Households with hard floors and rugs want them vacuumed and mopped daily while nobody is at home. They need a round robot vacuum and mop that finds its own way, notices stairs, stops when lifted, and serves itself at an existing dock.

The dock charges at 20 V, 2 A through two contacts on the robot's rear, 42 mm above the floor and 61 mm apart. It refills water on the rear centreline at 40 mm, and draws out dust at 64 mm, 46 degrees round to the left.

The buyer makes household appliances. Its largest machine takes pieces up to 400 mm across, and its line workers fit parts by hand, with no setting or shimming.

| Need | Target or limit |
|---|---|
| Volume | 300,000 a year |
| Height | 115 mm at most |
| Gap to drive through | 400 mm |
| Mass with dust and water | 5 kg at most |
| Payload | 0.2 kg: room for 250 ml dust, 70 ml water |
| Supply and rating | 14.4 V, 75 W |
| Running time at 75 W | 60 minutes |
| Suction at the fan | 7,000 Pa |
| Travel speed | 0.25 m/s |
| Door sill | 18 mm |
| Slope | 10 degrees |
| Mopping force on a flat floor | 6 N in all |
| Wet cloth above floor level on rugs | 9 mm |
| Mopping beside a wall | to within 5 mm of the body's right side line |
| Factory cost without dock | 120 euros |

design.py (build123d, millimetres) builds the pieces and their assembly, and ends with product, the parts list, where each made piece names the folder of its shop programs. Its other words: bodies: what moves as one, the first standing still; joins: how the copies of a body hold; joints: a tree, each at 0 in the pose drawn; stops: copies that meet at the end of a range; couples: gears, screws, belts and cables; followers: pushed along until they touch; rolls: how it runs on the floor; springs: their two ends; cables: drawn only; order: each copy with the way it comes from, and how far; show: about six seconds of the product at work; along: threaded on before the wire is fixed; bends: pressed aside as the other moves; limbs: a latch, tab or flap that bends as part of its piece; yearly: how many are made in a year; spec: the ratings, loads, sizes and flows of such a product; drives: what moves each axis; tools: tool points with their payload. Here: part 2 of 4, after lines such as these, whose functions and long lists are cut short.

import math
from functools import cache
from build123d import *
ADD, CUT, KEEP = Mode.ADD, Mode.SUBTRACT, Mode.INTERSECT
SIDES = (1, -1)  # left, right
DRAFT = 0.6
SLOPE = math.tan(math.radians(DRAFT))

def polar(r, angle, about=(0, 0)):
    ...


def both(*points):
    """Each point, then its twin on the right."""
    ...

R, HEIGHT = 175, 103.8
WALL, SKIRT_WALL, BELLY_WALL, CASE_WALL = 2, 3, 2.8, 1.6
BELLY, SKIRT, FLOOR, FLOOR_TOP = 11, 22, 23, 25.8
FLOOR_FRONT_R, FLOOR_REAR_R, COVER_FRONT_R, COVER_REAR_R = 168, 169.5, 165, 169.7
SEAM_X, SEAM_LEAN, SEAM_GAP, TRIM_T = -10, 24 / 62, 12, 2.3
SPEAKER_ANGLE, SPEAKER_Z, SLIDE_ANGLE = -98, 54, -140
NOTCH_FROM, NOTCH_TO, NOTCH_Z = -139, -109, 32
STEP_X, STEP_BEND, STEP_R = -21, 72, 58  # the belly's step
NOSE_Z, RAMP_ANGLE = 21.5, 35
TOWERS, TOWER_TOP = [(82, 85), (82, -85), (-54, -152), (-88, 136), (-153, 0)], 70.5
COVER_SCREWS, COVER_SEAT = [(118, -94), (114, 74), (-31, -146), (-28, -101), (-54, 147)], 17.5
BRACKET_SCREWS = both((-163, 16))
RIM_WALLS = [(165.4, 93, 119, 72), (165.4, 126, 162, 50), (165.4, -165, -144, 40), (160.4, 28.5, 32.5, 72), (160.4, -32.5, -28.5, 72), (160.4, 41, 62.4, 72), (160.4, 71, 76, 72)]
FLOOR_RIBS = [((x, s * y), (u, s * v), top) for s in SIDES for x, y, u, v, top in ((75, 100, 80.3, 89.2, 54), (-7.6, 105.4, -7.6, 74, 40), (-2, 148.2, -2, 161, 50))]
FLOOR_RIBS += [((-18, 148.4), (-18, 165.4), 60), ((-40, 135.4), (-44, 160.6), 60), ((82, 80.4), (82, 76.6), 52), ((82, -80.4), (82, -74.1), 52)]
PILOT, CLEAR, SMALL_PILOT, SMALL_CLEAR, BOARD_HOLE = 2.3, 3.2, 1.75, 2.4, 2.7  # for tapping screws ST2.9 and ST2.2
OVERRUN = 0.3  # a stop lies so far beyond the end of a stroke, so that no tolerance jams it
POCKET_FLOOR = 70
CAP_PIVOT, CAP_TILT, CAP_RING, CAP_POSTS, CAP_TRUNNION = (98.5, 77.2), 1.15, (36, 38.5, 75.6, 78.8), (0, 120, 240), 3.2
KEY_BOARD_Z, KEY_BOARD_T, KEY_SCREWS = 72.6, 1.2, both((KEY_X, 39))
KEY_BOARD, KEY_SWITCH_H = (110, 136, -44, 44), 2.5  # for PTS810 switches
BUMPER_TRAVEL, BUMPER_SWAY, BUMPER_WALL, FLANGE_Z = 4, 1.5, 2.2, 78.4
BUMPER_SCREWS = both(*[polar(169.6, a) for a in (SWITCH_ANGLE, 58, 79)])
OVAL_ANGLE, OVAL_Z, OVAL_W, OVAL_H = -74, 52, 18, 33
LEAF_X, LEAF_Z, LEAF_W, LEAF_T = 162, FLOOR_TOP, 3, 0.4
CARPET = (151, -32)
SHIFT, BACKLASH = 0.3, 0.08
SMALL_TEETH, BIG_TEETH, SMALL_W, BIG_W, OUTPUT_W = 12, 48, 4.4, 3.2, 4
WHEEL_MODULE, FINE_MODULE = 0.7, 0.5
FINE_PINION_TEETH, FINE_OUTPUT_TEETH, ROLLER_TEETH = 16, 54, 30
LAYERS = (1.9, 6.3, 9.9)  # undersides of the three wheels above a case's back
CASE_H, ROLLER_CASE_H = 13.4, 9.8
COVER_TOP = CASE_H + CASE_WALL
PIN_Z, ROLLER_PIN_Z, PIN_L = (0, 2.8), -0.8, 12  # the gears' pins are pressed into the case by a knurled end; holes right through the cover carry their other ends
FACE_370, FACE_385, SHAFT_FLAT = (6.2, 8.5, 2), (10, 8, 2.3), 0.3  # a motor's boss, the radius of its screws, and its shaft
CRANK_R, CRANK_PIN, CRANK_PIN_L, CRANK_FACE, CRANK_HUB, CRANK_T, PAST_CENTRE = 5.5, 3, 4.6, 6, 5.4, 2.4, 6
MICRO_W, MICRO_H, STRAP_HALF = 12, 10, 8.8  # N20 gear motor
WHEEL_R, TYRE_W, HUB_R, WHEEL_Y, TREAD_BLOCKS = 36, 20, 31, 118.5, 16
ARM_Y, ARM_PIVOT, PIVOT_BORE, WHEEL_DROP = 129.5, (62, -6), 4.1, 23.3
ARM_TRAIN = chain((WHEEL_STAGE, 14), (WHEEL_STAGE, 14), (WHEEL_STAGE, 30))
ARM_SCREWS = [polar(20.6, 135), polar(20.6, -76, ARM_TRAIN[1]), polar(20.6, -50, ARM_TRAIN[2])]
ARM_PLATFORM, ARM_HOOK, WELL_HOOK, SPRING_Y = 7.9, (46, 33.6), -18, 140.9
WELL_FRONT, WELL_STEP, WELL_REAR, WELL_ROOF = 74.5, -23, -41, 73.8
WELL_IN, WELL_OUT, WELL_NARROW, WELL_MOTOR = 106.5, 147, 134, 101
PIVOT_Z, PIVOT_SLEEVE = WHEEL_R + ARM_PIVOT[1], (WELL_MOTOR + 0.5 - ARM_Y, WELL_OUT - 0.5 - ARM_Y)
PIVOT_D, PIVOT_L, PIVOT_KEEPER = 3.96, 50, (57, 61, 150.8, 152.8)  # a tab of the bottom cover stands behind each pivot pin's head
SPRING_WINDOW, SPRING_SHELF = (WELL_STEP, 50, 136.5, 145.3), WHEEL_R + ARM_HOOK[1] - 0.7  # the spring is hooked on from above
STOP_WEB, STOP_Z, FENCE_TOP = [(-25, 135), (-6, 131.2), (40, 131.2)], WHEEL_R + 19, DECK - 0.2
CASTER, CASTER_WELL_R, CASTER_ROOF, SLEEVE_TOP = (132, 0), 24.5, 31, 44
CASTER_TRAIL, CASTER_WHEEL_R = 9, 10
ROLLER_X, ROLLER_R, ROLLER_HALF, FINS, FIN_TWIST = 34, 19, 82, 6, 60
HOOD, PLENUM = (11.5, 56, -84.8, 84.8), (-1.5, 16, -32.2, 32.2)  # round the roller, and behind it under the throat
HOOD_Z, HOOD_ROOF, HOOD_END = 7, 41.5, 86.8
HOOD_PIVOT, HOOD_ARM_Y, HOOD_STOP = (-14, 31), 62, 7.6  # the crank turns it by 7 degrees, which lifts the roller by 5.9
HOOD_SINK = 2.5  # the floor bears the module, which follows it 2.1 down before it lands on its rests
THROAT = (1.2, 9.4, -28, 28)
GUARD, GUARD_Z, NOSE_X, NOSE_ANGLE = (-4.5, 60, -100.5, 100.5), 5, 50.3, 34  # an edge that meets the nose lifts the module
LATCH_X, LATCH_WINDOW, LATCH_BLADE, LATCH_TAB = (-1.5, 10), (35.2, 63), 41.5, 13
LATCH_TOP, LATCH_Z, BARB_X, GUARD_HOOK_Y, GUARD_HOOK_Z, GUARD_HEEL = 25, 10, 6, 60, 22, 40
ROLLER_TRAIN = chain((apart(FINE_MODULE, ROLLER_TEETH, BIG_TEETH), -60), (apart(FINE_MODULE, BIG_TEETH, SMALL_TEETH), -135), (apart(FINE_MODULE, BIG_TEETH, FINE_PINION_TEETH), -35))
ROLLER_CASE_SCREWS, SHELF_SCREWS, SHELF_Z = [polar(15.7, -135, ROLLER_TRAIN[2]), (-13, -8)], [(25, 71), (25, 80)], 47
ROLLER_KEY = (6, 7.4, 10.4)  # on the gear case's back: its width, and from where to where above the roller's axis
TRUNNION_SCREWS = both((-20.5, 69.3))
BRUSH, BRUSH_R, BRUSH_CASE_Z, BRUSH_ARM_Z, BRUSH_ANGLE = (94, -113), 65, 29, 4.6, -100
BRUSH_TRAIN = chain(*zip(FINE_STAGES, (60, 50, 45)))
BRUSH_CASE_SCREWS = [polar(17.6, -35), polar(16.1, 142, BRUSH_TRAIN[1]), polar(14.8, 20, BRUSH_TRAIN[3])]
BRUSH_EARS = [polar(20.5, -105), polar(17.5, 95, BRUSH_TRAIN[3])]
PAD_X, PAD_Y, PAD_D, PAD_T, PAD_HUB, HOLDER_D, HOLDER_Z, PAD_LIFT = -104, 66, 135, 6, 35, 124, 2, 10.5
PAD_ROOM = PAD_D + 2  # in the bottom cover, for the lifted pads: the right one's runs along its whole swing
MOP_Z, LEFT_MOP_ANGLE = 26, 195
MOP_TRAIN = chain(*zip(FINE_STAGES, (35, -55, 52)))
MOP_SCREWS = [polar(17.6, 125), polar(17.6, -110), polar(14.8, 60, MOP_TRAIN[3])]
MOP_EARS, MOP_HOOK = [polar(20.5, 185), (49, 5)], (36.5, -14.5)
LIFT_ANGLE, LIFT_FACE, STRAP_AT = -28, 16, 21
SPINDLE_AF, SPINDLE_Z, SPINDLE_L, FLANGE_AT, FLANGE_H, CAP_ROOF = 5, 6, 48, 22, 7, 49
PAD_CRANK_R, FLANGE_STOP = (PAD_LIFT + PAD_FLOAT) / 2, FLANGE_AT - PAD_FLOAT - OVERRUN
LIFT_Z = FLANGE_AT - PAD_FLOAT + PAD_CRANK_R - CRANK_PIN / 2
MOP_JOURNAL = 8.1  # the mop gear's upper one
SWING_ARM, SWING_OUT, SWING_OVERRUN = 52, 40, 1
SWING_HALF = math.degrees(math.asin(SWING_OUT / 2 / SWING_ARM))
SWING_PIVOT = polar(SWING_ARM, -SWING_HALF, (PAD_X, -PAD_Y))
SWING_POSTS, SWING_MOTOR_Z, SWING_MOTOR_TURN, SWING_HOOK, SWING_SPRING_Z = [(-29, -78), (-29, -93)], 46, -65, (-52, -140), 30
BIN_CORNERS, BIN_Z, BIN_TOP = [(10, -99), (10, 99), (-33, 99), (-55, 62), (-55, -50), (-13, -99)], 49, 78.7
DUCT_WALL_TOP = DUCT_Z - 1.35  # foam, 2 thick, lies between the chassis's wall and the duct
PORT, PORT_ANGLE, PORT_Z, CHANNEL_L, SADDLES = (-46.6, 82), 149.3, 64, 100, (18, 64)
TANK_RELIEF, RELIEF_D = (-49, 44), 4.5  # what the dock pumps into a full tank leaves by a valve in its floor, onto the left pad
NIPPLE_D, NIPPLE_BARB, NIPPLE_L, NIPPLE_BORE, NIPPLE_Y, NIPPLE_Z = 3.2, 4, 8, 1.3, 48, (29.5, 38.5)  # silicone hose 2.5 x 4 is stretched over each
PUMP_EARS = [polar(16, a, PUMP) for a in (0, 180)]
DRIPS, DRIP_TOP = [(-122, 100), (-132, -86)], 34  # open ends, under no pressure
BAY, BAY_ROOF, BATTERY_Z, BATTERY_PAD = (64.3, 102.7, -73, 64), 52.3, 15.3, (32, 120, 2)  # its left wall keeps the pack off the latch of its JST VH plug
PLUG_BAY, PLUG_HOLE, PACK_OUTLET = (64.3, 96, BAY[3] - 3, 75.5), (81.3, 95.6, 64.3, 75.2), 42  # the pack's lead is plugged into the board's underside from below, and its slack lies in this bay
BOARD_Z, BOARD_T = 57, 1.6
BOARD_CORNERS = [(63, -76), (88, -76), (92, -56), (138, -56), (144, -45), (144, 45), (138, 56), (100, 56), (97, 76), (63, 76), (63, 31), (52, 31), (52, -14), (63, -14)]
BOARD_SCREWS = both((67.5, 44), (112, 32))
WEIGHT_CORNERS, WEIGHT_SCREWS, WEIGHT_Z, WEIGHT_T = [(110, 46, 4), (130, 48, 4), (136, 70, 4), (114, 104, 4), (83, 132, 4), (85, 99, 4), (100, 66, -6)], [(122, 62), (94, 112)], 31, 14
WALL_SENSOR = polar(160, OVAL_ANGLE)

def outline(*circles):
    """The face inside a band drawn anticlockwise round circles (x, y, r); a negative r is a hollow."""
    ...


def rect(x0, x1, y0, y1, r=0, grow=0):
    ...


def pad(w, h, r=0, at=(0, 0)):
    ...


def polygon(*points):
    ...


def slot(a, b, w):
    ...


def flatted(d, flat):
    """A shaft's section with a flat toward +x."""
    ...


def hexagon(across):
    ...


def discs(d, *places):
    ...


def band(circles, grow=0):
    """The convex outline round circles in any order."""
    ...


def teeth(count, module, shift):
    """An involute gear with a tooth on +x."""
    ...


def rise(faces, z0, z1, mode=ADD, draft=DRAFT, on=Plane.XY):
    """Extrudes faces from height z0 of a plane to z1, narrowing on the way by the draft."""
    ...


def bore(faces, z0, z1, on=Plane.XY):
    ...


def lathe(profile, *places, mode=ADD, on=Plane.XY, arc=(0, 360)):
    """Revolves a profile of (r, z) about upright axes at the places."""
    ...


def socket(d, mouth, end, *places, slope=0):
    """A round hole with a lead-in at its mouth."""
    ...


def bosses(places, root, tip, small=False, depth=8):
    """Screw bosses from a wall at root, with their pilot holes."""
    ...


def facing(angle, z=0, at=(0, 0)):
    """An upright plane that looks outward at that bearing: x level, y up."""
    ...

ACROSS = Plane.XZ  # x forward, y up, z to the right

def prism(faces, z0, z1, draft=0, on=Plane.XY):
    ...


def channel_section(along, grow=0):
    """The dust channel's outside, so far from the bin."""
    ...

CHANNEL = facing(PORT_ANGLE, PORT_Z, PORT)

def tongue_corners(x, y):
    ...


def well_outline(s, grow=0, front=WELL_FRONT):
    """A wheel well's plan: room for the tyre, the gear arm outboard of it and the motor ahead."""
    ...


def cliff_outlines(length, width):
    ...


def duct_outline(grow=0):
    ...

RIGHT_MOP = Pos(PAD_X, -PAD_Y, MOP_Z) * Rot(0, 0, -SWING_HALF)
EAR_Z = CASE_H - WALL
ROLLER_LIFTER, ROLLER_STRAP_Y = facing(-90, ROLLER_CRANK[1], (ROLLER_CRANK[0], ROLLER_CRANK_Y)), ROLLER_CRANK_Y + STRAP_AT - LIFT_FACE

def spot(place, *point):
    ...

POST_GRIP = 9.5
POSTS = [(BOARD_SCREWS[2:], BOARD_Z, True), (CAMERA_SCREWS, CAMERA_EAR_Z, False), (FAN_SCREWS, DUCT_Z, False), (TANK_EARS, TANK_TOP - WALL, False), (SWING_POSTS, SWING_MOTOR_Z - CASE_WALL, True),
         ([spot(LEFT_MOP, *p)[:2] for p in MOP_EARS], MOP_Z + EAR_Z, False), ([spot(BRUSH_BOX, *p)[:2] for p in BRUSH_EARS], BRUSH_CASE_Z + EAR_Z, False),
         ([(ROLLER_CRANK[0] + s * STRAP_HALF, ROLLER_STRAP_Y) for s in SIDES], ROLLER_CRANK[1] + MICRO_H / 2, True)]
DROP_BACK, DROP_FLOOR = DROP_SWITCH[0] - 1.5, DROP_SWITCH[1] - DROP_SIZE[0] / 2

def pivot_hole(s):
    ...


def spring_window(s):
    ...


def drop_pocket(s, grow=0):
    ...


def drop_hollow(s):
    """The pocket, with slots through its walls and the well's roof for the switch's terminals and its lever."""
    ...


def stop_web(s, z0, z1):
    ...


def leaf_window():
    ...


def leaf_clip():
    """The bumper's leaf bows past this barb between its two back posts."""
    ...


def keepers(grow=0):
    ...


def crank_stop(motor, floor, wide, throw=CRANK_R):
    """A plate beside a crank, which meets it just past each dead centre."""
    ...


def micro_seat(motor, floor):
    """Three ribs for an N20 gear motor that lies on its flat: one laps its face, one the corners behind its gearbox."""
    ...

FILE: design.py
def make_chassis():
    (hx, hz), swing = HOOD_PIVOT, (180 - SWING_HALF - SWING_OVERRUN, 180 + SWING_HALF)
    with BuildPart() as chassis:
        rise([discs(2 * FLOOR_FRONT_R)[0], discs(2 * FLOOR_REAR_R)[0] & rect(-200, SEAM_X, -200, 200)], FLOOR, FLOOR_TOP, draft=0)
        bore([slot((x - BUMPER_TRAVEL, y), (x + 10, y), 4.9 + 2 * BUMPER_SWAY) for x, y in BUMPER_SCREWS] + [rect(-6, 62.3, -WELL_IN, WELL_IN)], FLOOR, FLOOR_TOP)
        lathe([(166.8, FLOOR_TOP), (FLOOR_REAR_R - 0.1, FLOOR_TOP), (FLOOR_REAR_R - 0.25, NOTCH_Z + 2), (166.95, NOTCH_Z + 2)], arc=(NOTCH_FROM - 4, NOTCH_TO + 4))
        for r, start, end, top in RIM_WALLS:
            lean = SLOPE * (top - FLOOR_TOP)
            lathe([(r, FLOOR_TOP), (r + 2.6, FLOOR_TOP), (r + 2.6 - lean, top), (r + lean, top)], arc=(start, end))
        # wells that open downward: wheels, battery and caster
        rise([well_outline(s, WALL) for s in SIDES], FLOOR, WELL_ROOF + 1.8)
        rise([rect(*BAY, 4, WALL), rect(*PLUG_BAY, 3, WALL)], FLOOR, BAY_ROOF + WALL)
        rise(discs(2 * (CASTER_WELL_R + WALL), CASTER), FLOOR, CASTER_ROOF + WALL)
        for start, end, top in FLOOR_RIBS:
            rise(slot(start, end, 2.4), FLOOR_TOP, top)
        rise([well_outline(s) for s in SIDES], FLOOR, WELL_ROOF, CUT)
        rise([rect(*BAY, 2), rect(*PLUG_BAY, 1)], FLOOR, BAY_ROOF, CUT)
        rise(discs(2 * CASTER_WELL_R, CASTER), FLOOR, CASTER_ROOF, CUT)
        rise(discs(9.4, CASTER), CASTER_ROOF, SLEEVE_TOP)
        socket(5.15, SLEEVE_TOP, CASTER_ROOF, CASTER)
        rise(rect(122, 124, -4, 4), CASTER_ROOF + WALL, BOARD_Z)  # these steady the board
        rise(rect(63.2, 65, 2, 10), BAY_ROOF + WALL, BOARD_Z)
        # in each wheel well: the arm's stop, the drop switch's pocket, the spring's window and post, and the pivot's holes
        for s in SIDES:
            stop_web(s, WELL_ROOF, STOP_Z)
            for relief in (band(ARM_ROOM, CASE_WALL - 0.1), band(ARM_ROOM, CASE_WALL + 0.8) - rect(-3, 3, -30, 40)):
                bore((Pos(0, WHEEL_R) * relief).faces(), -s * 129, -s * 133, ACROSS)
            rise([slot((-20, s * 131.2), (22, s * 131.2), 2.4), slot((50, s * 107.3), (63, s * 107.3), 1.6)], WELL_ROOF + 1.8, FENCE_TOP)
            rise(drop_pocket(s, 1.4), WELL_ROOF, DROP_FLOOR - 1.2)
            add([drop_hollow(s), spring_window(s)], mode=CUT)
            rise(rect(WELL_STEP - 1, WELL_HOOK + 1.3, s * SPRING_Y - 2.5, s * SPRING_Y + 2.5), SPRING_SHELF, SPRING_SHELF - 2.8, draft=0)
            rise(discs(3, (WELL_HOOK - 0.2, s * SPRING_Y)), SPRING_SHELF, FENCE_TOP)
            add(pivot_hole(s), mode=CUT)
        bore(keepers(0.25), FLOOR, FLOOR_TOP)
        bore([slot((39, s * 104.4), (55, s * 104.4), 3.8) for s in SIDES], WELL_ROOF, WELL_ROOF + 1.8)  # ways for the wheel motors' leads
        bore(rect(*PLUG_HOLE, 1), BAY_ROOF, BAY_ROOF + WALL)
        # the roller housing's cradles, rests and stop, and its lift motor's seat
        rise([rect(hx - 6, hx + 4.5, *sorted((s * 67, s * 71))) for s in SIDES], FLOOR_TOP, hz + 2.1)
        for s in SIDES:
            bore(slot((hx, hz), (hx, hz + 5), 4.05), s * 66, s * 72, ACROSS)
        bosses(TRUNNION_SCREWS, FLOOR_TOP, hz + 2.1, small=True, depth=7)
        rise([pad(1.6, 6, 0, (-7.2, s * HOOD_ARM_Y)) for s in SIDES], FLOOR_TOP, hz - 2 - (-6.4 - hx) * math.tan(math.radians(HOOD_SINK)))
        bore(pad(7, 8.4, 1, (-40, HOOD_ARM_Y)), FLOOR + WALL - OVERRUN, FLOOR_TOP)
        micro_seat(ROLLER_LIFTER, FLOOR_TOP)
        crank_stop(ROLLER_LIFTER, FLOOR_TOP, 8)
        # the fan duct's walls, and saddles for the dust channel
        add(prism(duct_outline(), FLOOR_TOP, DUCT_WALL_TOP, DRAFT) - prism(duct_outline(-1.7), DUCT_WALL_TOP, FLOOR_TOP, DRAFT))
        for along, half, top in ((SADDLES[0], 19.5, PORT_Z), (SADDLES[1], 12, PORT_Z - 10)):
            rise(Pos(*PORT) * Rot(0, 0, PORT_ANGLE) * pad(2.4, 2 * half, 0, (along, 0)), FLOOR_TOP, top)
            w, h = channel_section(along + 1.2).bounding_box().size.X / 2, channel_section(along + 1.2).bounding_box().size.Y / 2
            bore(outline((-w - 0.3, 2, 0), (3 - w, 3 - h, 3), (w - 3, 3 - h, 3), (w + 0.3, 2, 0)), along - 2, along + 2, CHANNEL)
        # ways for the pads' spindles, the tank's overflow, the swing's pivot and spring, and the drip nozzles
        bore(discs(12.4, (PAD_X, PAD_Y), BRUSH) + discs(RELIEF_D + 2, TANK_RELIEF), FLOOR, FLOOR_TOP)
        lathe([(SWING_ARM - 6.3, FLOOR), (SWING_ARM + 6.3, FLOOR), (SWING_ARM + 6.3, FLOOR_TOP), (SWING_ARM - 6.3, FLOOR_TOP)], SWING_PIVOT, mode=CUT, arc=swing)
        bore(discs(12.1, *[polar(SWING_ARM, end, SWING_PIVOT) for end in swing]), FLOOR, FLOOR_TOP)
        rise(discs(8, SWING_PIVOT), FLOOR_TOP, MOP_Z + 4.9)
        socket(3.97, MOP_Z + 4.9, FLOOR + 1.3, SWING_PIVOT)
        rise(discs(3, SWING_HOOK), FLOOR_TOP, MOP_Z + CASE_H + 1)  # higher than the spring's other hook can ride
        rise(discs(NIPPLE_D, *DRIPS), FLOOR_TOP, DRIP_TOP)
        bore(discs(NIPPLE_BORE, *DRIPS), FLOOR, DRIP_TOP)
        # holders for the bumper's spring, the speaker and the sensors
        rise([pad(2.4, 2.4, 0, (LEAF_X - 1.2, s * 10)) for s in SIDES], FLOOR_TOP, LEAF_Z + LEAF_W + 0.8, draft=0.5)
        add(leaf_clip())
        bore(leaf_window(), FLOOR, FLOOR_TOP)
        rise([Pos(*WALL_SENSOR) * Rot(0, 0, OVAL_ANGLE) * face for face in discs(2.6, *both((4.5, 7.4)))], FLOOR_TOP, FLOOR_TOP + 3)
        bore([rect(LEAF_X - 2.5, R, *sorted((s * 11.5, s * 44))) for s in SIDES], FLOOR_TOP - 0.6, FLOOR_TOP)  # the leaf's arms swing clear of the floor
        rise(Rot(0, 0, SPEAKER_ANGLE) * rect(162.4, 165, -8, 8), FLOOR_TOP, SPEAKER_Z + 8)
        bore(cliff_outlines(20.2, 9.2) + discs(10.1, CARPET) + discs(CLEAR, *BRACKET_SCREWS) + discs(SMALL_CLEAR, WALL_SENSOR), FLOOR, FLOOR_TOP)
        # shallow recesses underneath: behind the pads, and where the right one swings
        bore([rect(-175, -146, -12.5, 12.5, 5), outline((-50, -112, 4), (-116, -112, 4), (-88, -137, 6), (-72, -139, 10), (-54, -131, 8))], FLOOR, FLOOR + 0.7)
        bore(pad(6, 13, 0.5, (-165, 0)), FLOOR, FLOOR + 1.2)
        # towers for the shell's screws, posts, and bosses
        rise(discs(11, *TOWERS), FLOOR_TOP, TOWER_TOP)
        rise(Rot(0, 0, math.degrees(math.atan2(*TOWERS[2][::-1]))) * rect(162, 168, -4.3, 4.3), FLOOR_TOP, NOTCH_Z + 2)  # ties this one to the wall behind the notch
        rise(discs(7.4, *TOWERS), FLOOR, TOWER_TOP - WALL, CUT)
        bore(discs(CLEAR, *TOWERS), TOWER_TOP - WALL, TOWER_TOP)
        for places, top, small in POSTS:
            bosses(places, FLOOR_TOP, top, small, POST_GRIP)
            rise(discs(2.4 if small else 3.2, *places), FLOOR, top - POST_GRIP, CUT)
        rise(discs(4.6, *BOARD_SCREWS[:2]), BAY_ROOF, BAY_ROOF - 0.9, draft=0)  # keeps the screws' tips off the cells
        bosses(BOARD_SCREWS[:2], BAY_ROOF + WALL, BOARD_Z, True, BOARD_Z - BAY_ROOF + 0.9)
        bosses(WEIGHT_SCREWS + PUMP_EARS, FLOOR_TOP, WEIGHT_Z, depth=8)
        rise(discs(5.8, *COVER_SCREWS) + [Pos(*COVER_SCREWS[3]) * rect(-2.5, 2.5, -4, 0)], FLOOR_TOP, FLOOR_TOP + 3)
        bosses(COVER_SCREWS, FLOOR, COVER_SEAT + 1.8, depth=8.4)
    return chassis.part


def dish(z):
    """Flat at height z, and curving up toward the rim."""
    with BuildPart() as body:
        with BuildSketch(Plane.XZ):
            with BuildLine():
                Polyline((180, z + 14), (180, FLOOR + 6), (0, FLOOR + 6), (0, z), (122, z))
                TangentArc((122, z), (180, z + 14), tangent=(1, 0))
            make_face()
        revolve(axis=Axis.Z)
    return body.part


@cache
def belly(inset=0):
    """The bottom cover's body, or with an inset the room in it."""
    z = BELLY + inset
    with BuildPart() as body:
        lathe([(0, z - 3), (23 - inset / 3, z - 3), (47 - inset / 3, z + 10), (0, z + 10)], BRUSH)  # the swelling round the side brush
        add(dish(z - 2), mode=KEEP)
        add(dish(z))
        for x, y0, y1 in ((STEP_X, -200, STEP_BEND), (STEP_X - 11, WELL_IN + 3, 200)):  # the rear stands higher; on the left its step curves back to the wheel
            bore(polygon((-200, 0), (x, 0), (x, z), (x - 9, z + 2), (-200, z + 2)), -y1, -y0, ACROSS)
        lathe([(0, 0), (STEP_R, 0), (STEP_R, z), (STEP_R - 9, z + 2), (0, z + 2)], (STEP_X - STEP_R, STEP_BEND), mode=CUT, arc=(0, 90))
        nose, slope = NOSE_Z + 1.2 * inset, math.tan(math.radians(RAMP_ANGLE))
        lathe([(COVER_FRONT_R + 30 - nose / slope, 0), (COVER_FRONT_R + 45, 0), (COVER_FRONT_R + 45, nose + 15 * slope)], (-30, 0), mode=CUT, arc=(-40, 40))
        add(prism([discs(2 * (COVER_FRONT_R - inset))[0], discs(2 * (COVER_REAR_R - inset))[0] & rect(-200, SEAM_X - inset, -200, 200)], FLOOR + 3.5, BELLY - 3, DRAFT), mode=KEEP)
        rise(discs(PAD_ROOM + 2 * inset, (PAD_X, PAD_Y)) + [slot((PAD_X, -PAD_Y), (PAD_X, -PAD_Y - SWING_OUT), PAD_ROOM + 2 * inset)], BELLY - 1, FLOOR + 4, CUT)
        rise(polygon((-200, -200), (-60 + inset, -200), (-46 + inset, -140), (-46 + inset, -PAD_Y), (-66 + inset, -PAD_Y), (-66 + inset, 125), (-100 + inset, 200), (-200, 200)), BELLY - 1, FLOOR + 4, CUT)
    return body.part


def tongue_rooms():
    """For the bumper strip's tongues, wherever the bumper goes."""
    sweep = [(0, 0)] + both((0, BUMPER_SWAY), (-BUMPER_TRAVEL - OVERRUN, BUMPER_SWAY))
    return prism([band([(x + u, y + v, 2.4) for x, y in tongue_corners(*screw) for u, v in sweep]) for screw in BUMPER_SCREWS], SKIRT - 1.9, FLOOR)


def make_bottom_cover():
    with BuildPart() as cover:
        add(belly())
        add(belly(BELLY_WALL), mode=CUT)
        rise(discs(9.4, *COVER_SCREWS) + [Pos(*COVER_SCREWS[3]) * rect(-6, 0, -3, 3)], BELLY - 3, COVER_SEAT + 1.8)  # cups for the screws; one is tied to the wall behind it
        add(belly(), mode=KEEP)
        bore(pad(400, 400), FLOOR - 0.1, FLOOR + 5)
        rise(discs(6.4, *COVER_SCREWS), BELLY - 3, COVER_SEAT, CUT)
        bore(discs(CLEAR, *COVER_SCREWS), BELLY, FLOOR)
        bore([well_outline(s, 0, 45) for s in SIDES] + [rect(WELL_REAR - 2, WELL_REAR + 2, -WELL_NARROW, -WELL_IN)], BELLY - 3, FLOOR)
        span = WELL_NARROW - WELL_IN
        tie = [(0, -span - 1), (1.5, -span - 1), (BELLY_WALL, 2 - span), (BELLY_WALL, 0), (7, 0), (7, BELLY_WALL), (0, BELLY_WALL)]
        rise(Pos(WELL_REAR, -WELL_IN) * polygon(*tie), FLOOR - 0.1, COVER_SEAT + 0.5)  # a strip behind the right wheel, above the lifted pad
        bore([rect(-6, 62.3, -102.5, 102.5, 11)] + discs(2 * CASTER_WELL_R, CASTER) + discs(29, BRUSH), BELLY - 3, COVER_SEAT + 2)
        rise(cliff_outlines(21, 10) + discs(11, CARPET) + [slot((x - BUMPER_TRAVEL, y), (x + 10, y), 6 + 2 * BUMPER_SWAY) for x, y in BUMPER_SCREWS], FLOOR, BELLY - 3, CUT)
        add(tongue_rooms(), mode=CUT)
        lathe([(0, BELLY), (25.5, BELLY), (17.5, BELLY + 1.5), (0, BELLY + 1.5)], (CASTER[0] - 7, 0), mode=CUT)  # a scoop behind the caster
        bore([rect(66, 73, *sorted((s * 136.4, s * 143.7)), 1) for s in SIDES], 18.3, FLOOR)  # room for the wheel arms' toes
        rise(keepers(), FLOOR - 3.6, PIVOT_Z + 1)
        bore(rect(65, 98, -51, 51, 3), BELLY, BELLY + 0.3)  # the label's recess
    return cover.part


def make_counterweight():
    with BuildPart() as weight:
        rise(outline(*WEIGHT_CORNERS), 0, WEIGHT_T, draft=0)
        bore(discs(3.4, *WEIGHT_SCREWS), 0, WEIGHT_T)
    return weight.part


def make_main_board():
    with BuildPart() as board:
        rise(polygon(*BOARD_CORNERS), 0, BOARD_T, draft=0)
        bore(discs(BOARD_HOLE, *BOARD_SCREWS), 0, BOARD_T)
    return board.part


def make_button_board():
    with BuildPart() as board:
        rise(rect(*KEY_BOARD), 0, KEY_BOARD_T, draft=0)
        bore(discs(BOARD_HOLE, *KEY_SCREWS), 0, KEY_BOARD_T)
    return board.part


# Gears and their cases

def tip_r(count, module):
    return module * (count / 2 + 0.9 - SHIFT)


def rooms(train, *radii):
    return [(*centre, r) for centre, r in zip(train, radii)]


FINE_ROOM, OUTPUT_ROOM = tip_r(BIG_TEETH, FINE_MODULE) + 0.8, tip_r(FINE_OUTPUT_TEETH, FINE_MODULE) + 0.8
ARM_ROOM = rooms(ARM_TRAIN, *[tip_r(BIG_TEETH, WHEEL_MODULE) + 0.8] * 3, 12.6)
MOP_ROOM = rooms(MOP_TRAIN, OUTPUT_ROOM, FINE_ROOM, FINE_ROOM, 11.8)
BRUSH_ROOM = rooms(BRUSH_TRAIN, OUTPUT_ROOM, FINE_ROOM, FINE_ROOM, 11.8)
ROLLER_ROOM = rooms(ROLLER_TRAIN, 8.6, FINE_ROOM, FINE_ROOM, 11.8)
GEAR_PIN = 2
PIN_SEAT, PIN_GUIDE = GEAR_PIN - 0.02, GEAR_PIN + 0.1
GEAR_PIN_PROFILE = [(0, 0), (GEAR_PIN / 2 - 0.15, 0), (GEAR_PIN / 2, 0.2), (GEAR_PIN / 2, PIN_L - 0.2), (GEAR_PIN / 2 - 0.15, PIN_L), (0, PIN_L)]


def motor_bearing(train):
    """The direction of the motor's two screws: square to its mesh."""
    (x, y), (u, v) = train[-2:]
    return math.degrees(math.atan2(v - y, u - x)) + 90


def motor_holes(train, face=FACE_370):
    boss, screw_r, _ = face
    return discs(boss + 0.1, train[-1]) + discs(2.8, *[polar(s * screw_r, motor_bearing(train), train[-1]) for s in SIDES])


def gear_wheel(count, module, z, width, hub_r):
    """A toothed wheel with a thinner web between rim and hub."""
    rise(teeth(count, module, -SHIFT), z, z + width, draft=0)
    rim = module * (count / 2 - 1.6) - 1.6
    lathe([(hub_r, z + width), (hub_r + 0.2, z + 2), (rim - 0.2, z + 2), (rim, z + width)], mode=CUT)


def compound_gear(module):
    with BuildPart() as gear:
        gear_wheel(BIG_TEETH, module, 0, BIG_W, 2.8)
        rise(teeth(SMALL_TEETH, module, SHIFT), 0, -SMALL_W, draft=0)
        bore(discs(GEAR_PIN + 0.1), -SMALL_W, BIG_W)
    return gear.part


def pinion_bore(face=FACE_370):
    """The flat carries the torque; retaining compound in the play keeps the pinion on its shaft."""
    return flatted(face[2] + 0.05, SHAFT_FLAT)


def pinion(count, module, face=FACE_370):
    with BuildPart() as gear:
        rise(teeth(count, module, SHIFT), 0, BIG_W, draft=0)
        bore(pinion_bore(face), 0, BIG_W)
    return gear.part


def make_gear_pin():
    with BuildPart() as pin:
        lathe(GEAR_PIN_PROFILE)
    return pin.part


def make_wheel_gear():
    return compound_gear(WHEEL_MODULE)


def make_fine_gear():
    return compound_gear(FINE_MODULE)


def make_wheel_pinion():
    return pinion(SMALL_TEETH, WHEEL_MODULE)


def make_fine_pinion():
    return pinion(FINE_PINION_TEETH, FINE_MODULE)


def make_roller_pinion():
    return pinion(FINE_PINION_TEETH, FINE_MODULE, FACE_385)


def make_axle_gear():
    with BuildPart() as gear:
        gear_wheel(BIG_TEETH, WHEEL_MODULE, 0, OUTPUT_W, 5)
        socket(AXLE_END_D - 0.05, 0, OUTPUT_W)
    return gear.part


def make_mop_gear():
    """It runs in the case and in the cover. Its hexagon bore turns the spindle and lets it slide, and its upper hub is the flange's lower stop."""
    top = FLANGE_STOP - LAYERS[0]
    with BuildPart() as gear:
        gear_wheel(FINE_OUTPUT_TEETH, FINE_MODULE, 0, OUTPUT_W, 5)
        rise(discs(8.9), 0, -4.6)
        rise(discs(MOP_JOURNAL), OUTPUT_W, top)
        bore(hexagon(SPINDLE_AF + 0.15), -5, top)
        rise(hexagon(SPINDLE_AF + 0.15), 3, top, CUT, -0.5)
    return gear.part


BRUSH_NECK, CLIP_Z, CLIP_Y = 13, 12.4, 3.15  # how far down the brush case's bearing reaches; the height and the tips of the hub's two barbs
SIDEWAYS = facing(0)  # x to the left, y up, z forward


def clip_notches():
    """In two flats of the brush gear's hexagon."""
    notch = [(CLIP_Y + 0.55, CLIP_Z - 0.6), (5, CLIP_Z - 0.6), (5, CLIP_Z + 2.8), (CLIP_Y + 0.55, CLIP_Z + 2.8), (CLIP_Y - 0.1, CLIP_Z + 0.5), (CLIP_Y - 0.1, CLIP_Z + 0.05)]
    return prism([polygon(*[(s * y, z - BRUSH_CASE_Z - LAYERS[0]) for y, z in notch[::s]]) for s in SIDES], -3, 60, on=SIDEWAYS)


def make_brush_gear():
    neck = -BRUSH_NECK - LAYERS[0] - 0.2
    with BuildPart() as gear:
        gear_wheel(FINE_OUTPUT_TEETH, FINE_MODULE, 0, OUTPUT_W, 4.2)
        rise(discs(8.9), 0, neck)
        rise(hexagon(7.1), neck, neck - 8.5)
        rise(discs(6.6), OUTPUT_W, CASE_H + CASE_WALL - LAYERS[0] - 0.2)
        lathe([(0, neck - 9), (2, neck - 9), (1.7, 1), (1.87, CASE_H), (0, CASE_H)], mode=CUT)
        add(clip_notches(), mode=CUT)
    return gear.part


def make_roller_idler():
    with BuildPart() as gear:
        gear_wheel(BIG_TEETH, FINE_MODULE, 0, OUTPUT_W, 2.8)
        bore(discs(GEAR_PIN + 0.1), 0, OUTPUT_W)
    return gear.part


def make_roller_gear():
    with BuildPart() as gear:
        rise(teeth(ROLLER_TEETH, FINE_MODULE, SHIFT), 0, OUTPUT_W, draft=0)
        rise(discs(7.9), 0, -LAYERS[0], draft=0)
        rise(pad(2.3, 6.6, 0.5), -LAYERS[0], -LAYERS[0] - 2.1, draft=0)  # the tongue that turns the roller
        rise(discs(7), OUTPUT_W, ROLLER_CASE_H + CASE_WALL - LAYERS[0] - 0.2)
        rise(discs(4.2), ROLLER_CASE_H, -0.2, CUT)
    return gear.part


def case(room, screws, height=CASE_H):
    """An open gear case with bosses for its cover's screws."""
    rise([band(room, CASE_WALL)] + discs(5, *screws), height, 0)
    rise(band(room), height, CASE_WALL, CUT)
    socket(SMALL_PILOT, height, 1, *screws, slope=SLOPE)


def pin_seats(train):
    """In a three-stage case: thrust bosses, and seats for the gears' pins."""
    rise(discs(4.4, train[1]), CASE_WALL, LAYERS[0] - 0.1, draft=0)
    rise(discs(4.6, train[2]), CASE_WALL, LAYERS[2] - SMALL_W - 0.1)
    for centre, z in zip(train[1:], PIN_Z):
        bore(discs(PIN_SEAT, centre), z, CASE_H)


def case_cover(room, screws, train, lobes=()):
    """The cover of a three-stage case, which holds the pins' other ends."""
    rise([band(room + [(*at, r - CASE_WALL) for at, r in lobes], CASE_WALL)] + discs(5, *screws), CASE_H, CASE_H + CASE_WALL, draft=0)
    rise(discs(4.4, train[1]), CASE_H, LAYERS[1] + BIG_W + 0.1)
    rise(discs(4.4, train[2]), CASE_H, CASE_H - 0.2, draft=0)
    for centre, mouth in zip(train[1:], (LAYERS[1] + BIG_W + 0.1, CASE_H - 0.2)):
        socket(PIN_GUIDE, mouth, COVER_TOP, centre)
    bore(discs(SMALL_CLEAR, *screws), CASE_H, CASE_H + CASE_WALL)


def ears(places, toward):
    """Mounting ears at a case's rim."""
    for at, centre in zip(places, toward):
        rise(slot(at, polar(3.2, math.degrees(math.atan2(centre[1] - at[1], centre[0] - at[0])), at), 6.4), EAR_Z, CASE_H, draft=0)
    bore(discs(CLEAR, *places), EAR_Z, CASE_H)


def mirrored(shape):
    with BuildPart() as twin:
        add(shape)
        mirror(about=Plane.XZ, mode=Mode.REPLACE)
    return twin.part


# Drive wheels: about the axle, z outboard from the arm's back

TYRE_Z = (WHEEL_Y - TYRE_W / 2 - ARM_Y, WHEEL_Y + TYRE_W / 2 - ARM_Y)
AXLE_D, AXLE_FROM, AXLE_TO, BUSH_Z = 4.96, TYRE_Z[0] + 1.5, CASE_H + 1.4, -7.8
AXLE_END_D, AXLE_STEP = 4.5, (0.7, 1.5)  # the gear's seat is stepped down, so that its knurl (4.7) passes through the bush

@cache
def make_right_arm():
    motor, toe = ARM_TRAIN[3], polar(12.6, -29.2 - WHEEL_DROP, ARM_PIVOT)
    with BuildPart() as arm:
        case(ARM_ROOM, ARM_SCREWS)
        pin_seats(ARM_TRAIN)
        rise(discs(28, motor), CASE_WALL, ARM_PLATFORM + CASE_WALL)  # the motor sits sunk in the arm
        rise(discs(25.1, motor), 0, ARM_PLATFORM, CUT)
        bore(motor_holes(ARM_TRAIN), ARM_PLATFORM, CASE_H)
        rise(discs(12.6), 0, BUSH_Z)
        rise(discs(9), CASE_WALL, LAYERS[0] - 0.1, draft=0)
        socket(8.95, BUSH_Z, BUSH_Z + 8)
        bore(discs(5.4), 0, CASE_H)
        # pivot sleeve, the toe that ends the drop, and the spring's post
        rise([slot(ARM_PIVOT, (ARM_PIVOT[0] - 2, ARM_PIVOT[1] + 9), 3), slot(ARM_PIVOT, ARM_SCREWS[2], 2.6)], CASE_H, 0)
        rise(discs(8.4, ARM_PIVOT), CASE_H, PIVOT_SLEEVE[0])
        rise(discs(8.4, ARM_PIVOT), CASE_H, PIVOT_SLEEVE[1])
        rise(outline((*ARM_PIVOT, 3.6), (*toe, 1.5)), CASE_H, CASE_H - 6)
        rise(slot((ARM_HOOK[0], ARM_HOOK[1] - 2.5), ARM_HOOK, 5), CASE_H, CASE_H - 3.8)
        rise(band(ARM_ROOM), CASE_H, ARM_PLATFORM + CASE_WALL, CUT)
        bore(discs(PIVOT_BORE, ARM_PIVOT) + discs(1.8, ARM_HOOK), -30, 30)
        socket(SMALL_PILOT, CASE_H, 1, ARM_SCREWS[2], slope=SLOPE)
    return arm.part


def make_left_arm():
    return mirrored(make_right_arm())


@cache
def make_right_arm_cover():
    with BuildPart() as cover:
        case_cover(ARM_ROOM, ARM_SCREWS, ARM_TRAIN)
        socket(AXLE_END_D + 0.14, CASE_H, COVER_TOP)
    return cover.part


def make_left_arm_cover():
    return mirrored(make_right_arm_cover())


def headed_pin(z0, z1, d=AXLE_D):
    r, head = d / 2, d / 2 + 1.5
    return [(0, z0 - 1.5), (head - 0.4, z0 - 1.5), (head, z0 - 1.1), (head, z0), (r, z0), (r, z1 - 0.5), (r - 0.4, z1), (0, z1)]


AXLE_PROFILE = headed_pin(AXLE_FROM, AXLE_TO)[:5] + [(AXLE_D / 2, AXLE_STEP[0]), (AXLE_END_D / 2, AXLE_STEP[1])] + headed_pin(AXLE_FROM, AXLE_TO, AXLE_END_D)[5:]
PIVOT_PROFILE = headed_pin(0, PIVOT_L, PIVOT_D)


def make_axle():
    with BuildPart() as axle:
        lathe(AXLE_PROFILE)
    return axle.part


def make_pivot_pin():
    with BuildPart() as pin:
        lathe(PIVOT_PROFILE)
    return pin.part


def make_hub():
    z0, z1 = TYRE_Z
    with BuildPart() as hub:
        lathe([(0, AXLE_FROM), (HUB_R - 2.5, AXLE_FROM), (HUB_R - 2, z0), (HUB_R, z0), (HUB_R - 0.2, z1), (HUB_R - 1.8, z1), (HUB_R - 2, AXLE_FROM + WALL), (4.7, AXLE_FROM + WALL), (4.5, BUSH_Z - 0.2), (0, BUSH_Z - 0.2)])
        rise([Rot(0, 0, a) * rect(4, HUB_R - 1.5, -0.7, 0.7) for a in range(0, 360, 60)], AXLE_FROM + WALL, AXLE_FROM + 8)
        socket(4.88, AXLE_FROM, BUSH_Z)
        rise(discs(5.3), BUSH_Z, AXLE_FROM + 7, CUT)
    return hub.part


def make_tyre():
    z0, z1 = TYRE_Z
    middle, base, step = (z0 + z1) / 2, WHEEL_R - 2.2, 360 / TREAD_BLOCKS
    with BuildPart() as tyre:
        lathe([(HUB_R, z0), (base, z0), (base, z1), (HUB_R - 0.2, z1)])
        for edge, inward in ((z0, 1), (z1, -1)):  # two rows of blocks, in line: a sill's edge can enter the gaps
            block = Solid.revolve(Face(Wire.make_polygon([(base - 0.5, 0, edge), (WHEEL_R - 0.8, 0, edge), (WHEEL_R, 0, edge + inward), (WHEEL_R, 0, middle - inward * 0.5), (base - 0.5, 0, middle - inward * 0.5)])), step * 0.62, Axis.Z)
            add([Rot(0, 0, step * (k - 0.31)) * block for k in range(TREAD_BLOCKS)])
    return tyre.part


def coil(outer, wire, length):
    with BuildPart() as spring:
        lathe([(outer / 2 - wire, 0), (outer / 2, 0), (outer / 2, length), (outer / 2 - wire, length)])
    return spring.part


# Outer diameter, wire and fitted length
WHEEL_SPRING = (5.6, 0.6, ARM_HOOK[0] - 2.5 - WELL_HOOK - 1.45)  # 6.4 N at the wheel, less than its load even while the pads press: the arm rests on its upper stop
MOP_SPRING = (10, 0.6, CAP_ROOF - FLANGE_AT - 2.5)  # 2.6 N; with their weight the two pads press with 7 N
SWING_PEG = spot(RIGHT_MOP, *MOP_HOOK)[:2]
SWING_SPRING = (4.5, 0.45, round(math.dist(SWING_PEG, SWING_HOOK) - 2.9, 1))  # 1.2 to 3.3 N; the floor's drag on the spinning pad turns it outward too
CAP_SPRING = (3, 0.3, round(CAP_RING[2] - POCKET_FLOOR, 1))  # 1 N each


def make_cap_spring():
    return coil(*CAP_SPRING)


def make_wheel_spring():
    return coil(*WHEEL_SPRING)


def make_mop_spring():
    return coil(*MOP_SPRING)


def make_swing_spring():
    return coil(*SWING_SPRING)


# Caster: about its swivel

def fork_body(inset=0):
    top = CASTER_ROOF - 1
    with BuildPart() as body:
        with BuildSketch(Plane.XZ):
            with BuildLine():
                Polyline((23 - inset, 17), (23.15 - inset, top), (0, top), (0, 6.5 + inset), (12.5, 6.5 + inset))
                RadiusArc((12.5, 6.5 + inset), (23 - inset, 17), inset - 10.6)
            make_face()
        revolve(axis=Axis.Z)
        foot = 6.5 + 1.2 * inset
        bore(polygon((2, 0), (27, 0), (27, foot + 20 * math.tan(math.radians(RAMP_ANGLE))), (2, foot - 5 * math.tan(math.radians(RAMP_ANGLE)))), -30, 30, ACROSS)
    return body.part


def wheel_pocket(grow=0):
    return pad(2 * CASTER_WHEEL_R + 1.8 + 2 * grow, 19 + 2 * grow, 3.5 + grow, (-CASTER_TRAIL, 0))


def caster_axle_hole():
    return prism(discs(2.45, (-CASTER_TRAIL, CASTER_WHEEL_R)), -50, 12.5, on=ACROSS)


def make_caster_fork():
    with BuildPart() as fork:
        add(fork_body())
        add(fork_body(1.8), mode=CUT)
        rise(wheel_pocket(1.7), 6.5, 23)
        rise(discs(9.2), 7, CASTER_ROOF - 1)
        add(fork_body(), mode=KEEP)
        rise(discs(8.7), CASTER_ROOF - 1, CASTER_ROOF, draft=0)
        rise(wheel_pocket(), 6, 21.3, CUT)
        socket(4.88, CASTER_ROOF, 22.8)
        add(caster_axle_hole(), mode=CUT)
        bore([pad(3.5, 4.5, 0, at) for at in both((-CASTER_TRAIL, 11.5))], 6, 7.4)  # dents under the axle
    return fork.part


def make_caster_wheel():
    r = CASTER_WHEEL_R
    with BuildPart() as wheel:
        with BuildSketch(Plane.XZ):
            with BuildLine():
                ThreePointArc((r - 1.5, -9), (r, 0), (r - 1.5, 9))
                Polyline((r - 1.5, 9), (r - 3.2, 9), (r - 3.4, 1), (3.5, 1), (3.3, 9.1), (1.45, 9.1), (1.3, 6), (1.3, -6), (1.45, -9.1), (3.3, -9.1), (3.5, -1), (r - 3.4, -1), (r - 3.2, -9), (r - 1.5, -9))
            make_face()
        revolve(axis=Axis.Z)
    return wheel.part


STEM_L, CASTER_AXLE_HALF = 21, 12
STEM_PROFILE = headed_pin(0, STEM_L)
CASTER_AXLE_PROFILE = [(r, s * (CASTER_AXLE_HALF - back)) for s in (-1, 1) for r, back in ((0, 0), (1.05, 0), (1.25, 0.3))[::-s]]


def make_caster_stem():
    with BuildPart() as stem:
        lathe(STEM_PROFILE)
    return stem.part


def make_caster_axle():
    with BuildPart() as axle:
        lathe(CASTER_AXLE_PROFILE)
    return axle.part


# Roller module

CORE_D, CORE_AF, CORE_HALF, JOURNAL = 18, 13, ROLLER_HALF - 2.1, 7.92
HOOD_WALL = 2.2
NOSE_SLOPE = math.tan(math.radians(NOSE_ANGLE))


def under_nose(z, half=120, y=0):
    """All that lies under a ramp which rises from that height at the guard's nose."""
    return prism(polygon((NOSE_X - z / NOSE_SLOPE, 0), (NOSE_X + 20, 0), (NOSE_X + 20, z + 20 * NOSE_SLOPE)), -y - half, -y + half, on=ACROSS)


def roller_slot(s):
    with BuildPart() as way:
        for d, end in ((12.05, 84.6), (8.6, 88)):  # for the bush, and for the journal
            rise(outline((ROLLER_X, ROLLER_R, d / 2), (ROLLER_X - d / 2 - 0.2, 5, 0), (ROLLER_X + d / 2 + 0.2, 5, 0)), s * 82, s * end, draft=0, on=ACROSS)
    return way.part


def make_roller_housing():
    hx, hz = HOOD_PIVOT
    key, key_z = ROLLER_KEY[0] / 2 + 0.05, ROLLER_R + ROLLER_KEY[1] - 0.05
    with BuildPart() as hood:
        rise([rect(*HOOD, 3), rect(*PLENUM, 3)], HOOD_Z, HOOD_ROOF)
        rise([rect(ROLLER_X - 10, ROLLER_X + 10, *sorted((s * 83.5, s * HOOD_END))) for s in SIDES], HOOD_Z, ROLLER_R + ROLLER_KEY[2])  # bearing pads
        bore(rect(ROLLER_X - key, ROLLER_X + key, HOOD[3] - 0.15, HOOD_END), key_z, HOOD_ROOF)  # locates the gear case
        rise(rect(*THROAT, 3.1, 1.6), HOOD_ROOF, HOOD_ROOF + 1.5, draft=0)
        rise([pad(2.6, 10, 0, at) for at in both((HOOD[1], GUARD_HOOK_Y))], HOOD_Z, GUARD_HOOK_Z)  # ledges for the guard's hooks
        rise([rect(BARB_X, HOOD[0] + 1, *sorted((s * (LATCH_BLADE + 1.5), s * (LATCH_BLADE + 4.5)))) for s in SIDES], HOOD_Z, LATCH_Z, draft=0)  # and for its latches
        for s in SIDES:  # ribbed pivot arms with their trunnions; the left one runs on as the lifting tail
            rise(rect(-42 if s > 0 else hx - 3, HOOD[0] + 1, s * HOOD_ARM_Y - 3.5, s * HOOD_ARM_Y + 3.5), hz - 2, hz + 2, draft=0.5)
            rib = prism(polygon((hx - 2, hz + 1), (HOOD[0] + 1, hz + 1), (HOOD[0] + 1, hz + 7), (hx + 6, hz + 7)), -s * HOOD_ARM_Y - 1, -s * HOOD_ARM_Y + 1, on=ACROSS)
            add(rib & prism(pad(60, 1.9, 0, (0, s * HOOD_ARM_Y)), hz + 1, hz + 8, DRAFT))
            rise(polygon((HOOD[0] - 0.3, HOOD_Z), (HOOD[0] + 1, HOOD_Z), (HOOD[0] + 1, hz - 2), (HOOD[0] - 0.6, hz - 2)), -s * HOOD_ARM_Y - 3.5, -s * HOOD_ARM_Y + 3.5, draft=0, on=ACROSS)
            rise(discs(3.9, HOOD_PIVOT), -s * HOOD_ARM_Y, -s * 71, draft=0, on=ACROSS)
        rise(pad(2, 6, 0, (-41, HOOD_ARM_Y)), hz - 2, hz - 2.62, draft=0)
        rise([rect(*room, 0.8, -HOOD_WALL) for room in (HOOD, (PLENUM[0], ROLLER_X, *PLENUM[2:]))], HOOD_Z, HOOD_ROOF - HOOD_WALL, CUT)
        bore(rect(*THROAT, 1.5), HOOD_ROOF - HOOD_WALL, HOOD_ROOF + 2)
        add([roller_slot(s) for s in SIDES] + [under_nose(HOOD_Z)], mode=CUT)  # the roller drops in from below
        bosses(SHELF_SCREWS, HOOD_ROOF, SHELF_Z, small=True, depth=5.8)
    return hood.part


def guard_latch(s):
    """A fixed leg, a blade that hangs from it, and the finger's tab. 5 N on the tab draws the blade's barb off the housing's ledge."""
    leg, blade, tab, top = LATCH_WINDOW[0], LATCH_BLADE, LATCH_BLADE + LATCH_TAB, LATCH_TOP
    section = [(leg - 2, HOOD_Z), (leg, HOOD_Z), (leg + 0.3, top - 2), (blade - 0.6, top - 2), (blade - 0.3, GUARD_Z), (tab, GUARD_Z), (tab, HOOD_Z), (tab - 0.1, HOOD_Z + 4), (tab - 1.4, HOOD_Z + 4), (tab - 1.5, HOOD_Z),
               (blade + 1.3, HOOD_Z), (blade + 1, top - 1), (blade, top), (leg - 0.7, top), (leg - 1.7, top - 1)]
    barb = [(blade + 1, LATCH_Z + 0.05), (blade + 2.15, LATCH_Z + 0.05), (blade + 2.15, LATCH_Z + 0.6), (blade + 1, LATCH_Z + 3)]
    with BuildPart() as latch:
        for corners, start in ((section, LATCH_X[0]), (barb, BARB_X + 0.3)):
            rise(polygon(*[(s * y, z) for y, z in corners[::s]]), start, LATCH_X[1], draft=0, on=SIDEWAYS)
        rise(rect(*LATCH_X, -70, 70), GUARD_Z, top, KEEP)
        bore(rect(BARB_X - 0.4, HOOD[0], *sorted((s * (blade + 1.3), s * (blade + 5)))), GUARD_Z, HOOD_Z)
    return latch.part


def make_roller_guard():
    top, x = HOOD_Z, HOOD[1]
    with BuildPart() as guard:
        rise(rect(*GUARD, 10), top, GUARD_Z, draft=25)
        add(prism(rect(*GUARD, 10), top, GUARD_HOOK_Z) & under_nose(top))
        add(prism(rect(*GUARD, 10), top, top + 5, DRAFT) - prism(rect(*GUARD, 8.3, -1.7), top + 5, top, DRAFT) - prism(rect(NOSE_X - 1.3, 70, -110, 110), top + 5, top, DRAFT))  # a rim stiffens it
        heel = polygon((GUARD[0] + 1, top), (PLENUM[0] - 0.1, top), (GUARD[0] + 1.6, top + 4.5), (GUARD[0] + 1, top + 4.5))
        add(prism(heel, -GUARD_HEEL, GUARD_HEEL, on=ACROSS) & prism(pad(20, GUARD_HEEL), top, top + 5, DRAFT))  # a wedge behind the housing keeps the hooks on their ledges
        rise([pad(8, 2.2, 0, at) for at in both((ROLLER_X, 83.4))], top, ROLLER_R - 6.03)  # saddles under the roller's bushes
        rise(rect(ROLLER_X - 16.3, ROLLER_X + 16.3, -ROLLER_HALF - 3, ROLLER_HALF + 3), top, GUARD_Z, CUT, 45)
        rise([pad(8, 3.8, 0, at) for at in both((ROLLER_X, 84.1))], top, GUARD_Z, draft=0)
        for s in SIDES:  # it hangs on two square hooks in front, and swings off them when both latches are pressed
            y, z = s * GUARD_HOOK_Y, GUARD_HOOK_Z
            hook = [(1.5, top), (2.8, top), (2.6, z + 2.6), (1.7, z + 2.6), (0.6, z + 0.9), (0.6, z + 0.05), (1.35, z + 0.05)]
            add(prism(polygon(*[(x + u, height) for u, height in hook]), -y - 4, -y + 4, on=ACROSS) & prism(pad(20, 7.9, 0, (x, y)), top, z + 3, DRAFT))
            bore(rect(x + 0.2, x + 1.49, y - 4.2, y + 4.2), GUARD_Z, top + 5.2)
            bore(rect(LATCH_X[0] - 1, LATCH_X[1] + 1, *sorted(s * v for v in LATCH_WINDOW)), GUARD_Z, top)
            add(guard_latch(s))
        # the nose's ramp with its grooves, and the lip's keys
        add([under_nose(GUARD_Z)] + [under_nose(GUARD_Z + 0.6, 0.5, 27.7 * k) for k in range(-3, 4)], mode=CUT)
        bore([pad(6, 8, 0, (12.5, y)) for y in (-73, -19, 19, 73)], GUARD_Z, GUARD_Z + 0.7)
    return guard.part


LIP_SECTION = [(0, 0), (3.6, 0), (3.6, 0.8), (2.2, 3.8), (1.4, 3.8), (0, 1)]


def make_guard_lip():
    with BuildPart() as lip:
        rise(polygon(*LIP_SECTION), -ROLLER_HALF - 1, ROLLER_HALF + 1, draft=0)
    return lip.part


def make_roller_core():
    with BuildPart() as core:
        rise(discs(CORE_D), -CORE_HALF, CORE_HALF, draft=0)
        bore(hexagon(CORE_AF), -CORE_HALF, CORE_HALF)
    return core.part


def make_roller_sleeve():
    root, step, edges = CORE_D / 2 + 1.7, 360 / FINS, []
    for a in (k * step for k in range(FINS)):
        edges += Wire.make_polygon([polar(root, a - 5.5), polar(ROLLER_R, a - 2), polar(ROLLER_R, a + 2), polar(root, a + 5.5)], close=False).edges()
        edges.append(Edge.make_three_point_arc(polar(root, a + 5.5), polar(root, a + step / 2), polar(root, a + step - 5.5)))
    with BuildPart() as sleeve:
        add(Solid.extrude_linear_with_rotation(Face(Wire(edges)), (0, 0, 0), (0, 0, CORE_HALF), FIN_TWIST))
        mirror(about=Plane.XY)  # the fins meet in a chevron
        bore(discs(CORE_D), -ROLLER_HALF, ROLLER_HALF)
    return sleeve.part


def make_roller_end():
    tip = HOOD_END - 0.2 - CORE_HALF
    with BuildPart() as end:
        lathe([(0, 0), (11.5, 0), (11.5, 1.5), (JOURNAL / 2, 1.5), (JOURNAL / 2, tip), (0, tip)])
        rise(hexagon(CORE_AF + 0.08), 0, -3, draft=0)  # the hexagon turns the core; in the housing the bushes keep it in
        rise(hexagon(CORE_AF + 0.08), -3, -8, draft=3)
        lathe([(0, -8), (5.1, -8), (4.9, -0.3), (2, -0.3), (1.9, 1.3), (0, 1.3)], mode=CUT)
        bore(pad(2.5, 10), tip - 2.1, tip)  # takes the drive's tongue
    return end.part


def make_roller_case():
    idler, gear = ROLLER_TRAIN[1:3]
    shelf = ROLLER_R - SHELF_Z
    with BuildPart() as box:
        case(ROLLER_ROOM, ROLLER_CASE_SCREWS, ROLLER_CASE_H)
        rise(discs(4.2, idler, gear), CASE_WALL, LAYERS[0] - 0.1, draft=0)
        rise(discs(4.2, idler, gear), 0, -1.4, draft=0)
        bore(discs(PIN_SEAT, idler, gear), -1.4, ROLLER_CASE_H)
        rise(rect(-ROLLER_KEY[0] / 2, ROLLER_KEY[0] / 2, -ROLLER_KEY[2], -ROLLER_KEY[1]), 0, -2, draft=0)  # sits in a notch of the housing, and takes the drive's reaction
        bore(discs(8.1) + motor_holes(ROLLER_TRAIN, FACE_385), 0, ROLLER_CASE_H)
        rise(rect(-13.5, -4, shelf - WALL, shelf), 0.5, -19.5, draft=0)  # the shelf that is screwed to the housing
        bore(discs(SMALL_CLEAR, *[(x - ROLLER_X, y - HOOD_END) for x, y in SHELF_SCREWS]), -shelf - 1, -shelf + 3, ACROSS)
    return box.part


def make_roller_case_cover():
    idler, gear = ROLLER_TRAIN[1:3]
    with BuildPart() as cover:
        rise([band(ROLLER_ROOM, CASE_WALL)] + discs(5, *ROLLER_CASE_SCREWS), ROLLER_CASE_H, ROLLER_CASE_H + CASE_WALL, draft=0)
        rise(discs(4.2, idler), ROLLER_CASE_H, LAYERS[0] + OUTPUT_W + 0.1)
        rise(discs(4.2, gear), ROLLER_CASE_H, ROLLER_CASE_H - 0.2, draft=0)
        rise(discs(10), ROLLER_CASE_H, LAYERS[0] + OUTPUT_W + 0.15)
        bore(discs(7.1) + discs(PIN_GUIDE, idler, gear) + discs(SMALL_CLEAR, *ROLLER_CASE_SCREWS), 0, ROLLER_CASE_H + CASE_WALL)
    return cover.part


def bellows_body(wall):
    """Stretched by 0.25 a side over the throat's collar; the bin presses it down by 1.2, so that it still seals when the housing sinks."""
    with BuildPart() as body:
        for z, grow in ((HOOD_ROOF, 1.35), (HOOD_ROOF + 1.6, 1.35), (HOOD_ROOF + 4.4, 2.8), (BIN_Z + 1.2, 0.4)):
            with BuildSketch(Plane.XY.offset(z)):
                add(rect(*THROAT, 1.5 + grow + wall, grow + wall))
        loft(ruled=True)
    return body.part


def make_bellows():
    with BuildPart() as bellows:
        add(bellows_body(1.1))
        add(bellows_body(0), mode=CUT)
    return bellows.part


def make_trunnion_cap():
    with BuildPart() as cap:
        rise(rect(-2.8, 10.5, -2.6, 2.6, 1.5), 0, WALL, draft=0)
        bore(discs(SMALL_CLEAR), 0, WALL)
    return cap.part


def crank_arm(throw, pin):
    """On an N20 gear motor's D shaft; the origin is the gearbox's face. Its flanks meet their stop just past each dead centre."""
    with BuildPart() as crank:
        rise(discs(CRANK_HUB), CRANK_FACE - CRANK_T, 1.2, draft=0)
        rise(outline((0, 0, CRANK_HUB / 2), (throw, 0, CRANK_HUB / 2 + 0.07 - throw * math.sin(math.radians(PAST_CENTRE)))), CRANK_FACE - CRANK_T, CRANK_FACE, draft=0)
        rise(discs(CRANK_PIN, (throw, 0)), CRANK_FACE, CRANK_FACE + pin, draft=0.5)
        bore(Rot(0, 0, 90) * flatted(2.97, 0.5), 0, CRANK_FACE)  # the piece that it moves stands before it, so that it can't slide off
    return crank.part


def make_crank():
    return crank_arm(CRANK_R, CRANK_PIN_L)


def make_pad_crank():
    return crank_arm(PAD_CRANK_R, CRANK_PIN_L + 0.3)


def make_motor_strap():
    with BuildPart() as strap:
        rise(pad(2 * STRAP_HALF + 4.8, 7, 2.3), 0, WALL, draft=0)
        bore(discs(SMALL_CLEAR, (STRAP_HALF, 0), (-STRAP_HALF, 0)), 0, WALL)
    return strap.part


# Side brush

def make_brush_case():
    with BuildPart() as box:
        ears(BRUSH_EARS, (BRUSH_TRAIN[0], BRUSH_TRAIN[3]))
        case(BRUSH_ROOM, BRUSH_CASE_SCREWS)
        pin_seats(BRUSH_TRAIN)
        rise(discs(12.2), 0, -BRUSH_NECK)
        rise(discs(12), CASE_WALL, LAYERS[0] - 0.05, draft=0)
        rise(discs(9.05), LAYERS[0], -BRUSH_NECK, CUT, 0.5)
    return box.part


def make_brush_case_cover():
    with BuildPart() as cover:
        case_cover(BRUSH_ROOM, BRUSH_CASE_SCREWS, BRUSH_TRAIN)
        bore(discs(6.65) + motor_holes(BRUSH_TRAIN), CASE_H, CASE_H + CASE_WALL)
    return cover.part


BRUSH_ARMS, TUFT_D, TUFT_HOLE, TUFT_FROM, ARM_END = (0, 120, 240), 2.15, 2.2, 20, 32


def clip_windows(top):
    """The mould reaches the hub's barbs through these."""
    return prism([rect(-1.3, 1.3, *sorted((s * (CLIP_Y - 0.35), s * (CLIP_Y + 0.6)))) for s in SIDES], 2, top, DRAFT)


def make_brush_hub():
    top, z = BRUSH_CASE_Z - BRUSH_NECK - 0.2, BRUSH_ARM_Z
    with BuildPart() as hub:
        lathe([(0, z - 2.1), (8, z - 2), (11.5, z - 1.5), (13, z), (12.9, top - 3.5), (11.4, top - 3.5), (11.3, z + 0.8), (10.3, z - 0.2), (5.4, z - 0.2), (5.25, top), (0, top)])
        for way in SIDES:
            rise([Rot(0, 0, a) * polygon((11.8, -3), (ARM_END, -2.2), (ARM_END, 2.2), (11.8, 3)) for a in BRUSH_ARMS], z, z + way * 1.9, draft=8)
        rise(hexagon(7.2), top, z - 0.2, CUT)
        # two sprung tongues, whose barbs let go at a pull of 15 N
        add(clip_windows(CLIP_Z - 0.5), mode=CUT)
        barb = [(CLIP_Y, CLIP_Z), (CLIP_Y + 0.65, CLIP_Z - 0.65), (CLIP_Y + 0.65, CLIP_Z + 2.7), (CLIP_Y, CLIP_Z + 0.4)]
        rise([polygon(*[(s * y, height) for y, height in barb[::s]]) for s in SIDES], -1.3, 1.3, draft=0, on=SIDEWAYS)
        rise([pad(1.1, 12, 0, (s * 1.6, 0)) for s in SIDES], top, z - 0.2, CUT)
        for a in BRUSH_ARMS:
            bore(discs(TUFT_HOLE), TUFT_FROM, ARM_END + 1, facing(a, z))
    return hub.part


def make_tuft():
    with BuildPart() as tuft:
        for r, z, wide, thick in ((TUFT_FROM, BRUSH_ARM_Z, TUFT_D, TUFT_D), (ARM_END + 0.5, BRUSH_ARM_Z, TUFT_D, TUFT_D), (42, 2.6, 4, 2), (BRUSH_R, 0.8, 10, 1.6)):
            with BuildSketch(facing(0, z).offset(r)):
                Ellipse(wide / 2 + 0.001, thick / 2)
        loft(ruled=True)
    return tuft.part


# Mop drives: about the spindle, z from the case's underside but for the holders and pads

LIFT = facing(LIFT_ANGLE + 180, LIFT_Z, polar(LIFT_FACE, LIFT_ANGLE))
STRAP_SCREWS = [polar(s * STRAP_HALF, LIFT_ANGLE + 90, polar(STRAP_AT, LIFT_ANGLE)) for s in SIDES]


def mop_case():
    case(MOP_ROOM, MOP_SCREWS)
    pin_seats(MOP_TRAIN)
    rise(discs(12.1), 0, -2.8, draft=0)
    rise(discs(12), CASE_WALL, LAYERS[0] - 0.05, draft=0)
    socket(9.05, LAYERS[0] - 0.05, -2.8)


def make_left_mop_case():
    with BuildPart() as box:
        ears(MOP_EARS, (MOP_TRAIN[0], MOP_TRAIN[3]))
        mop_case()
    return box.part
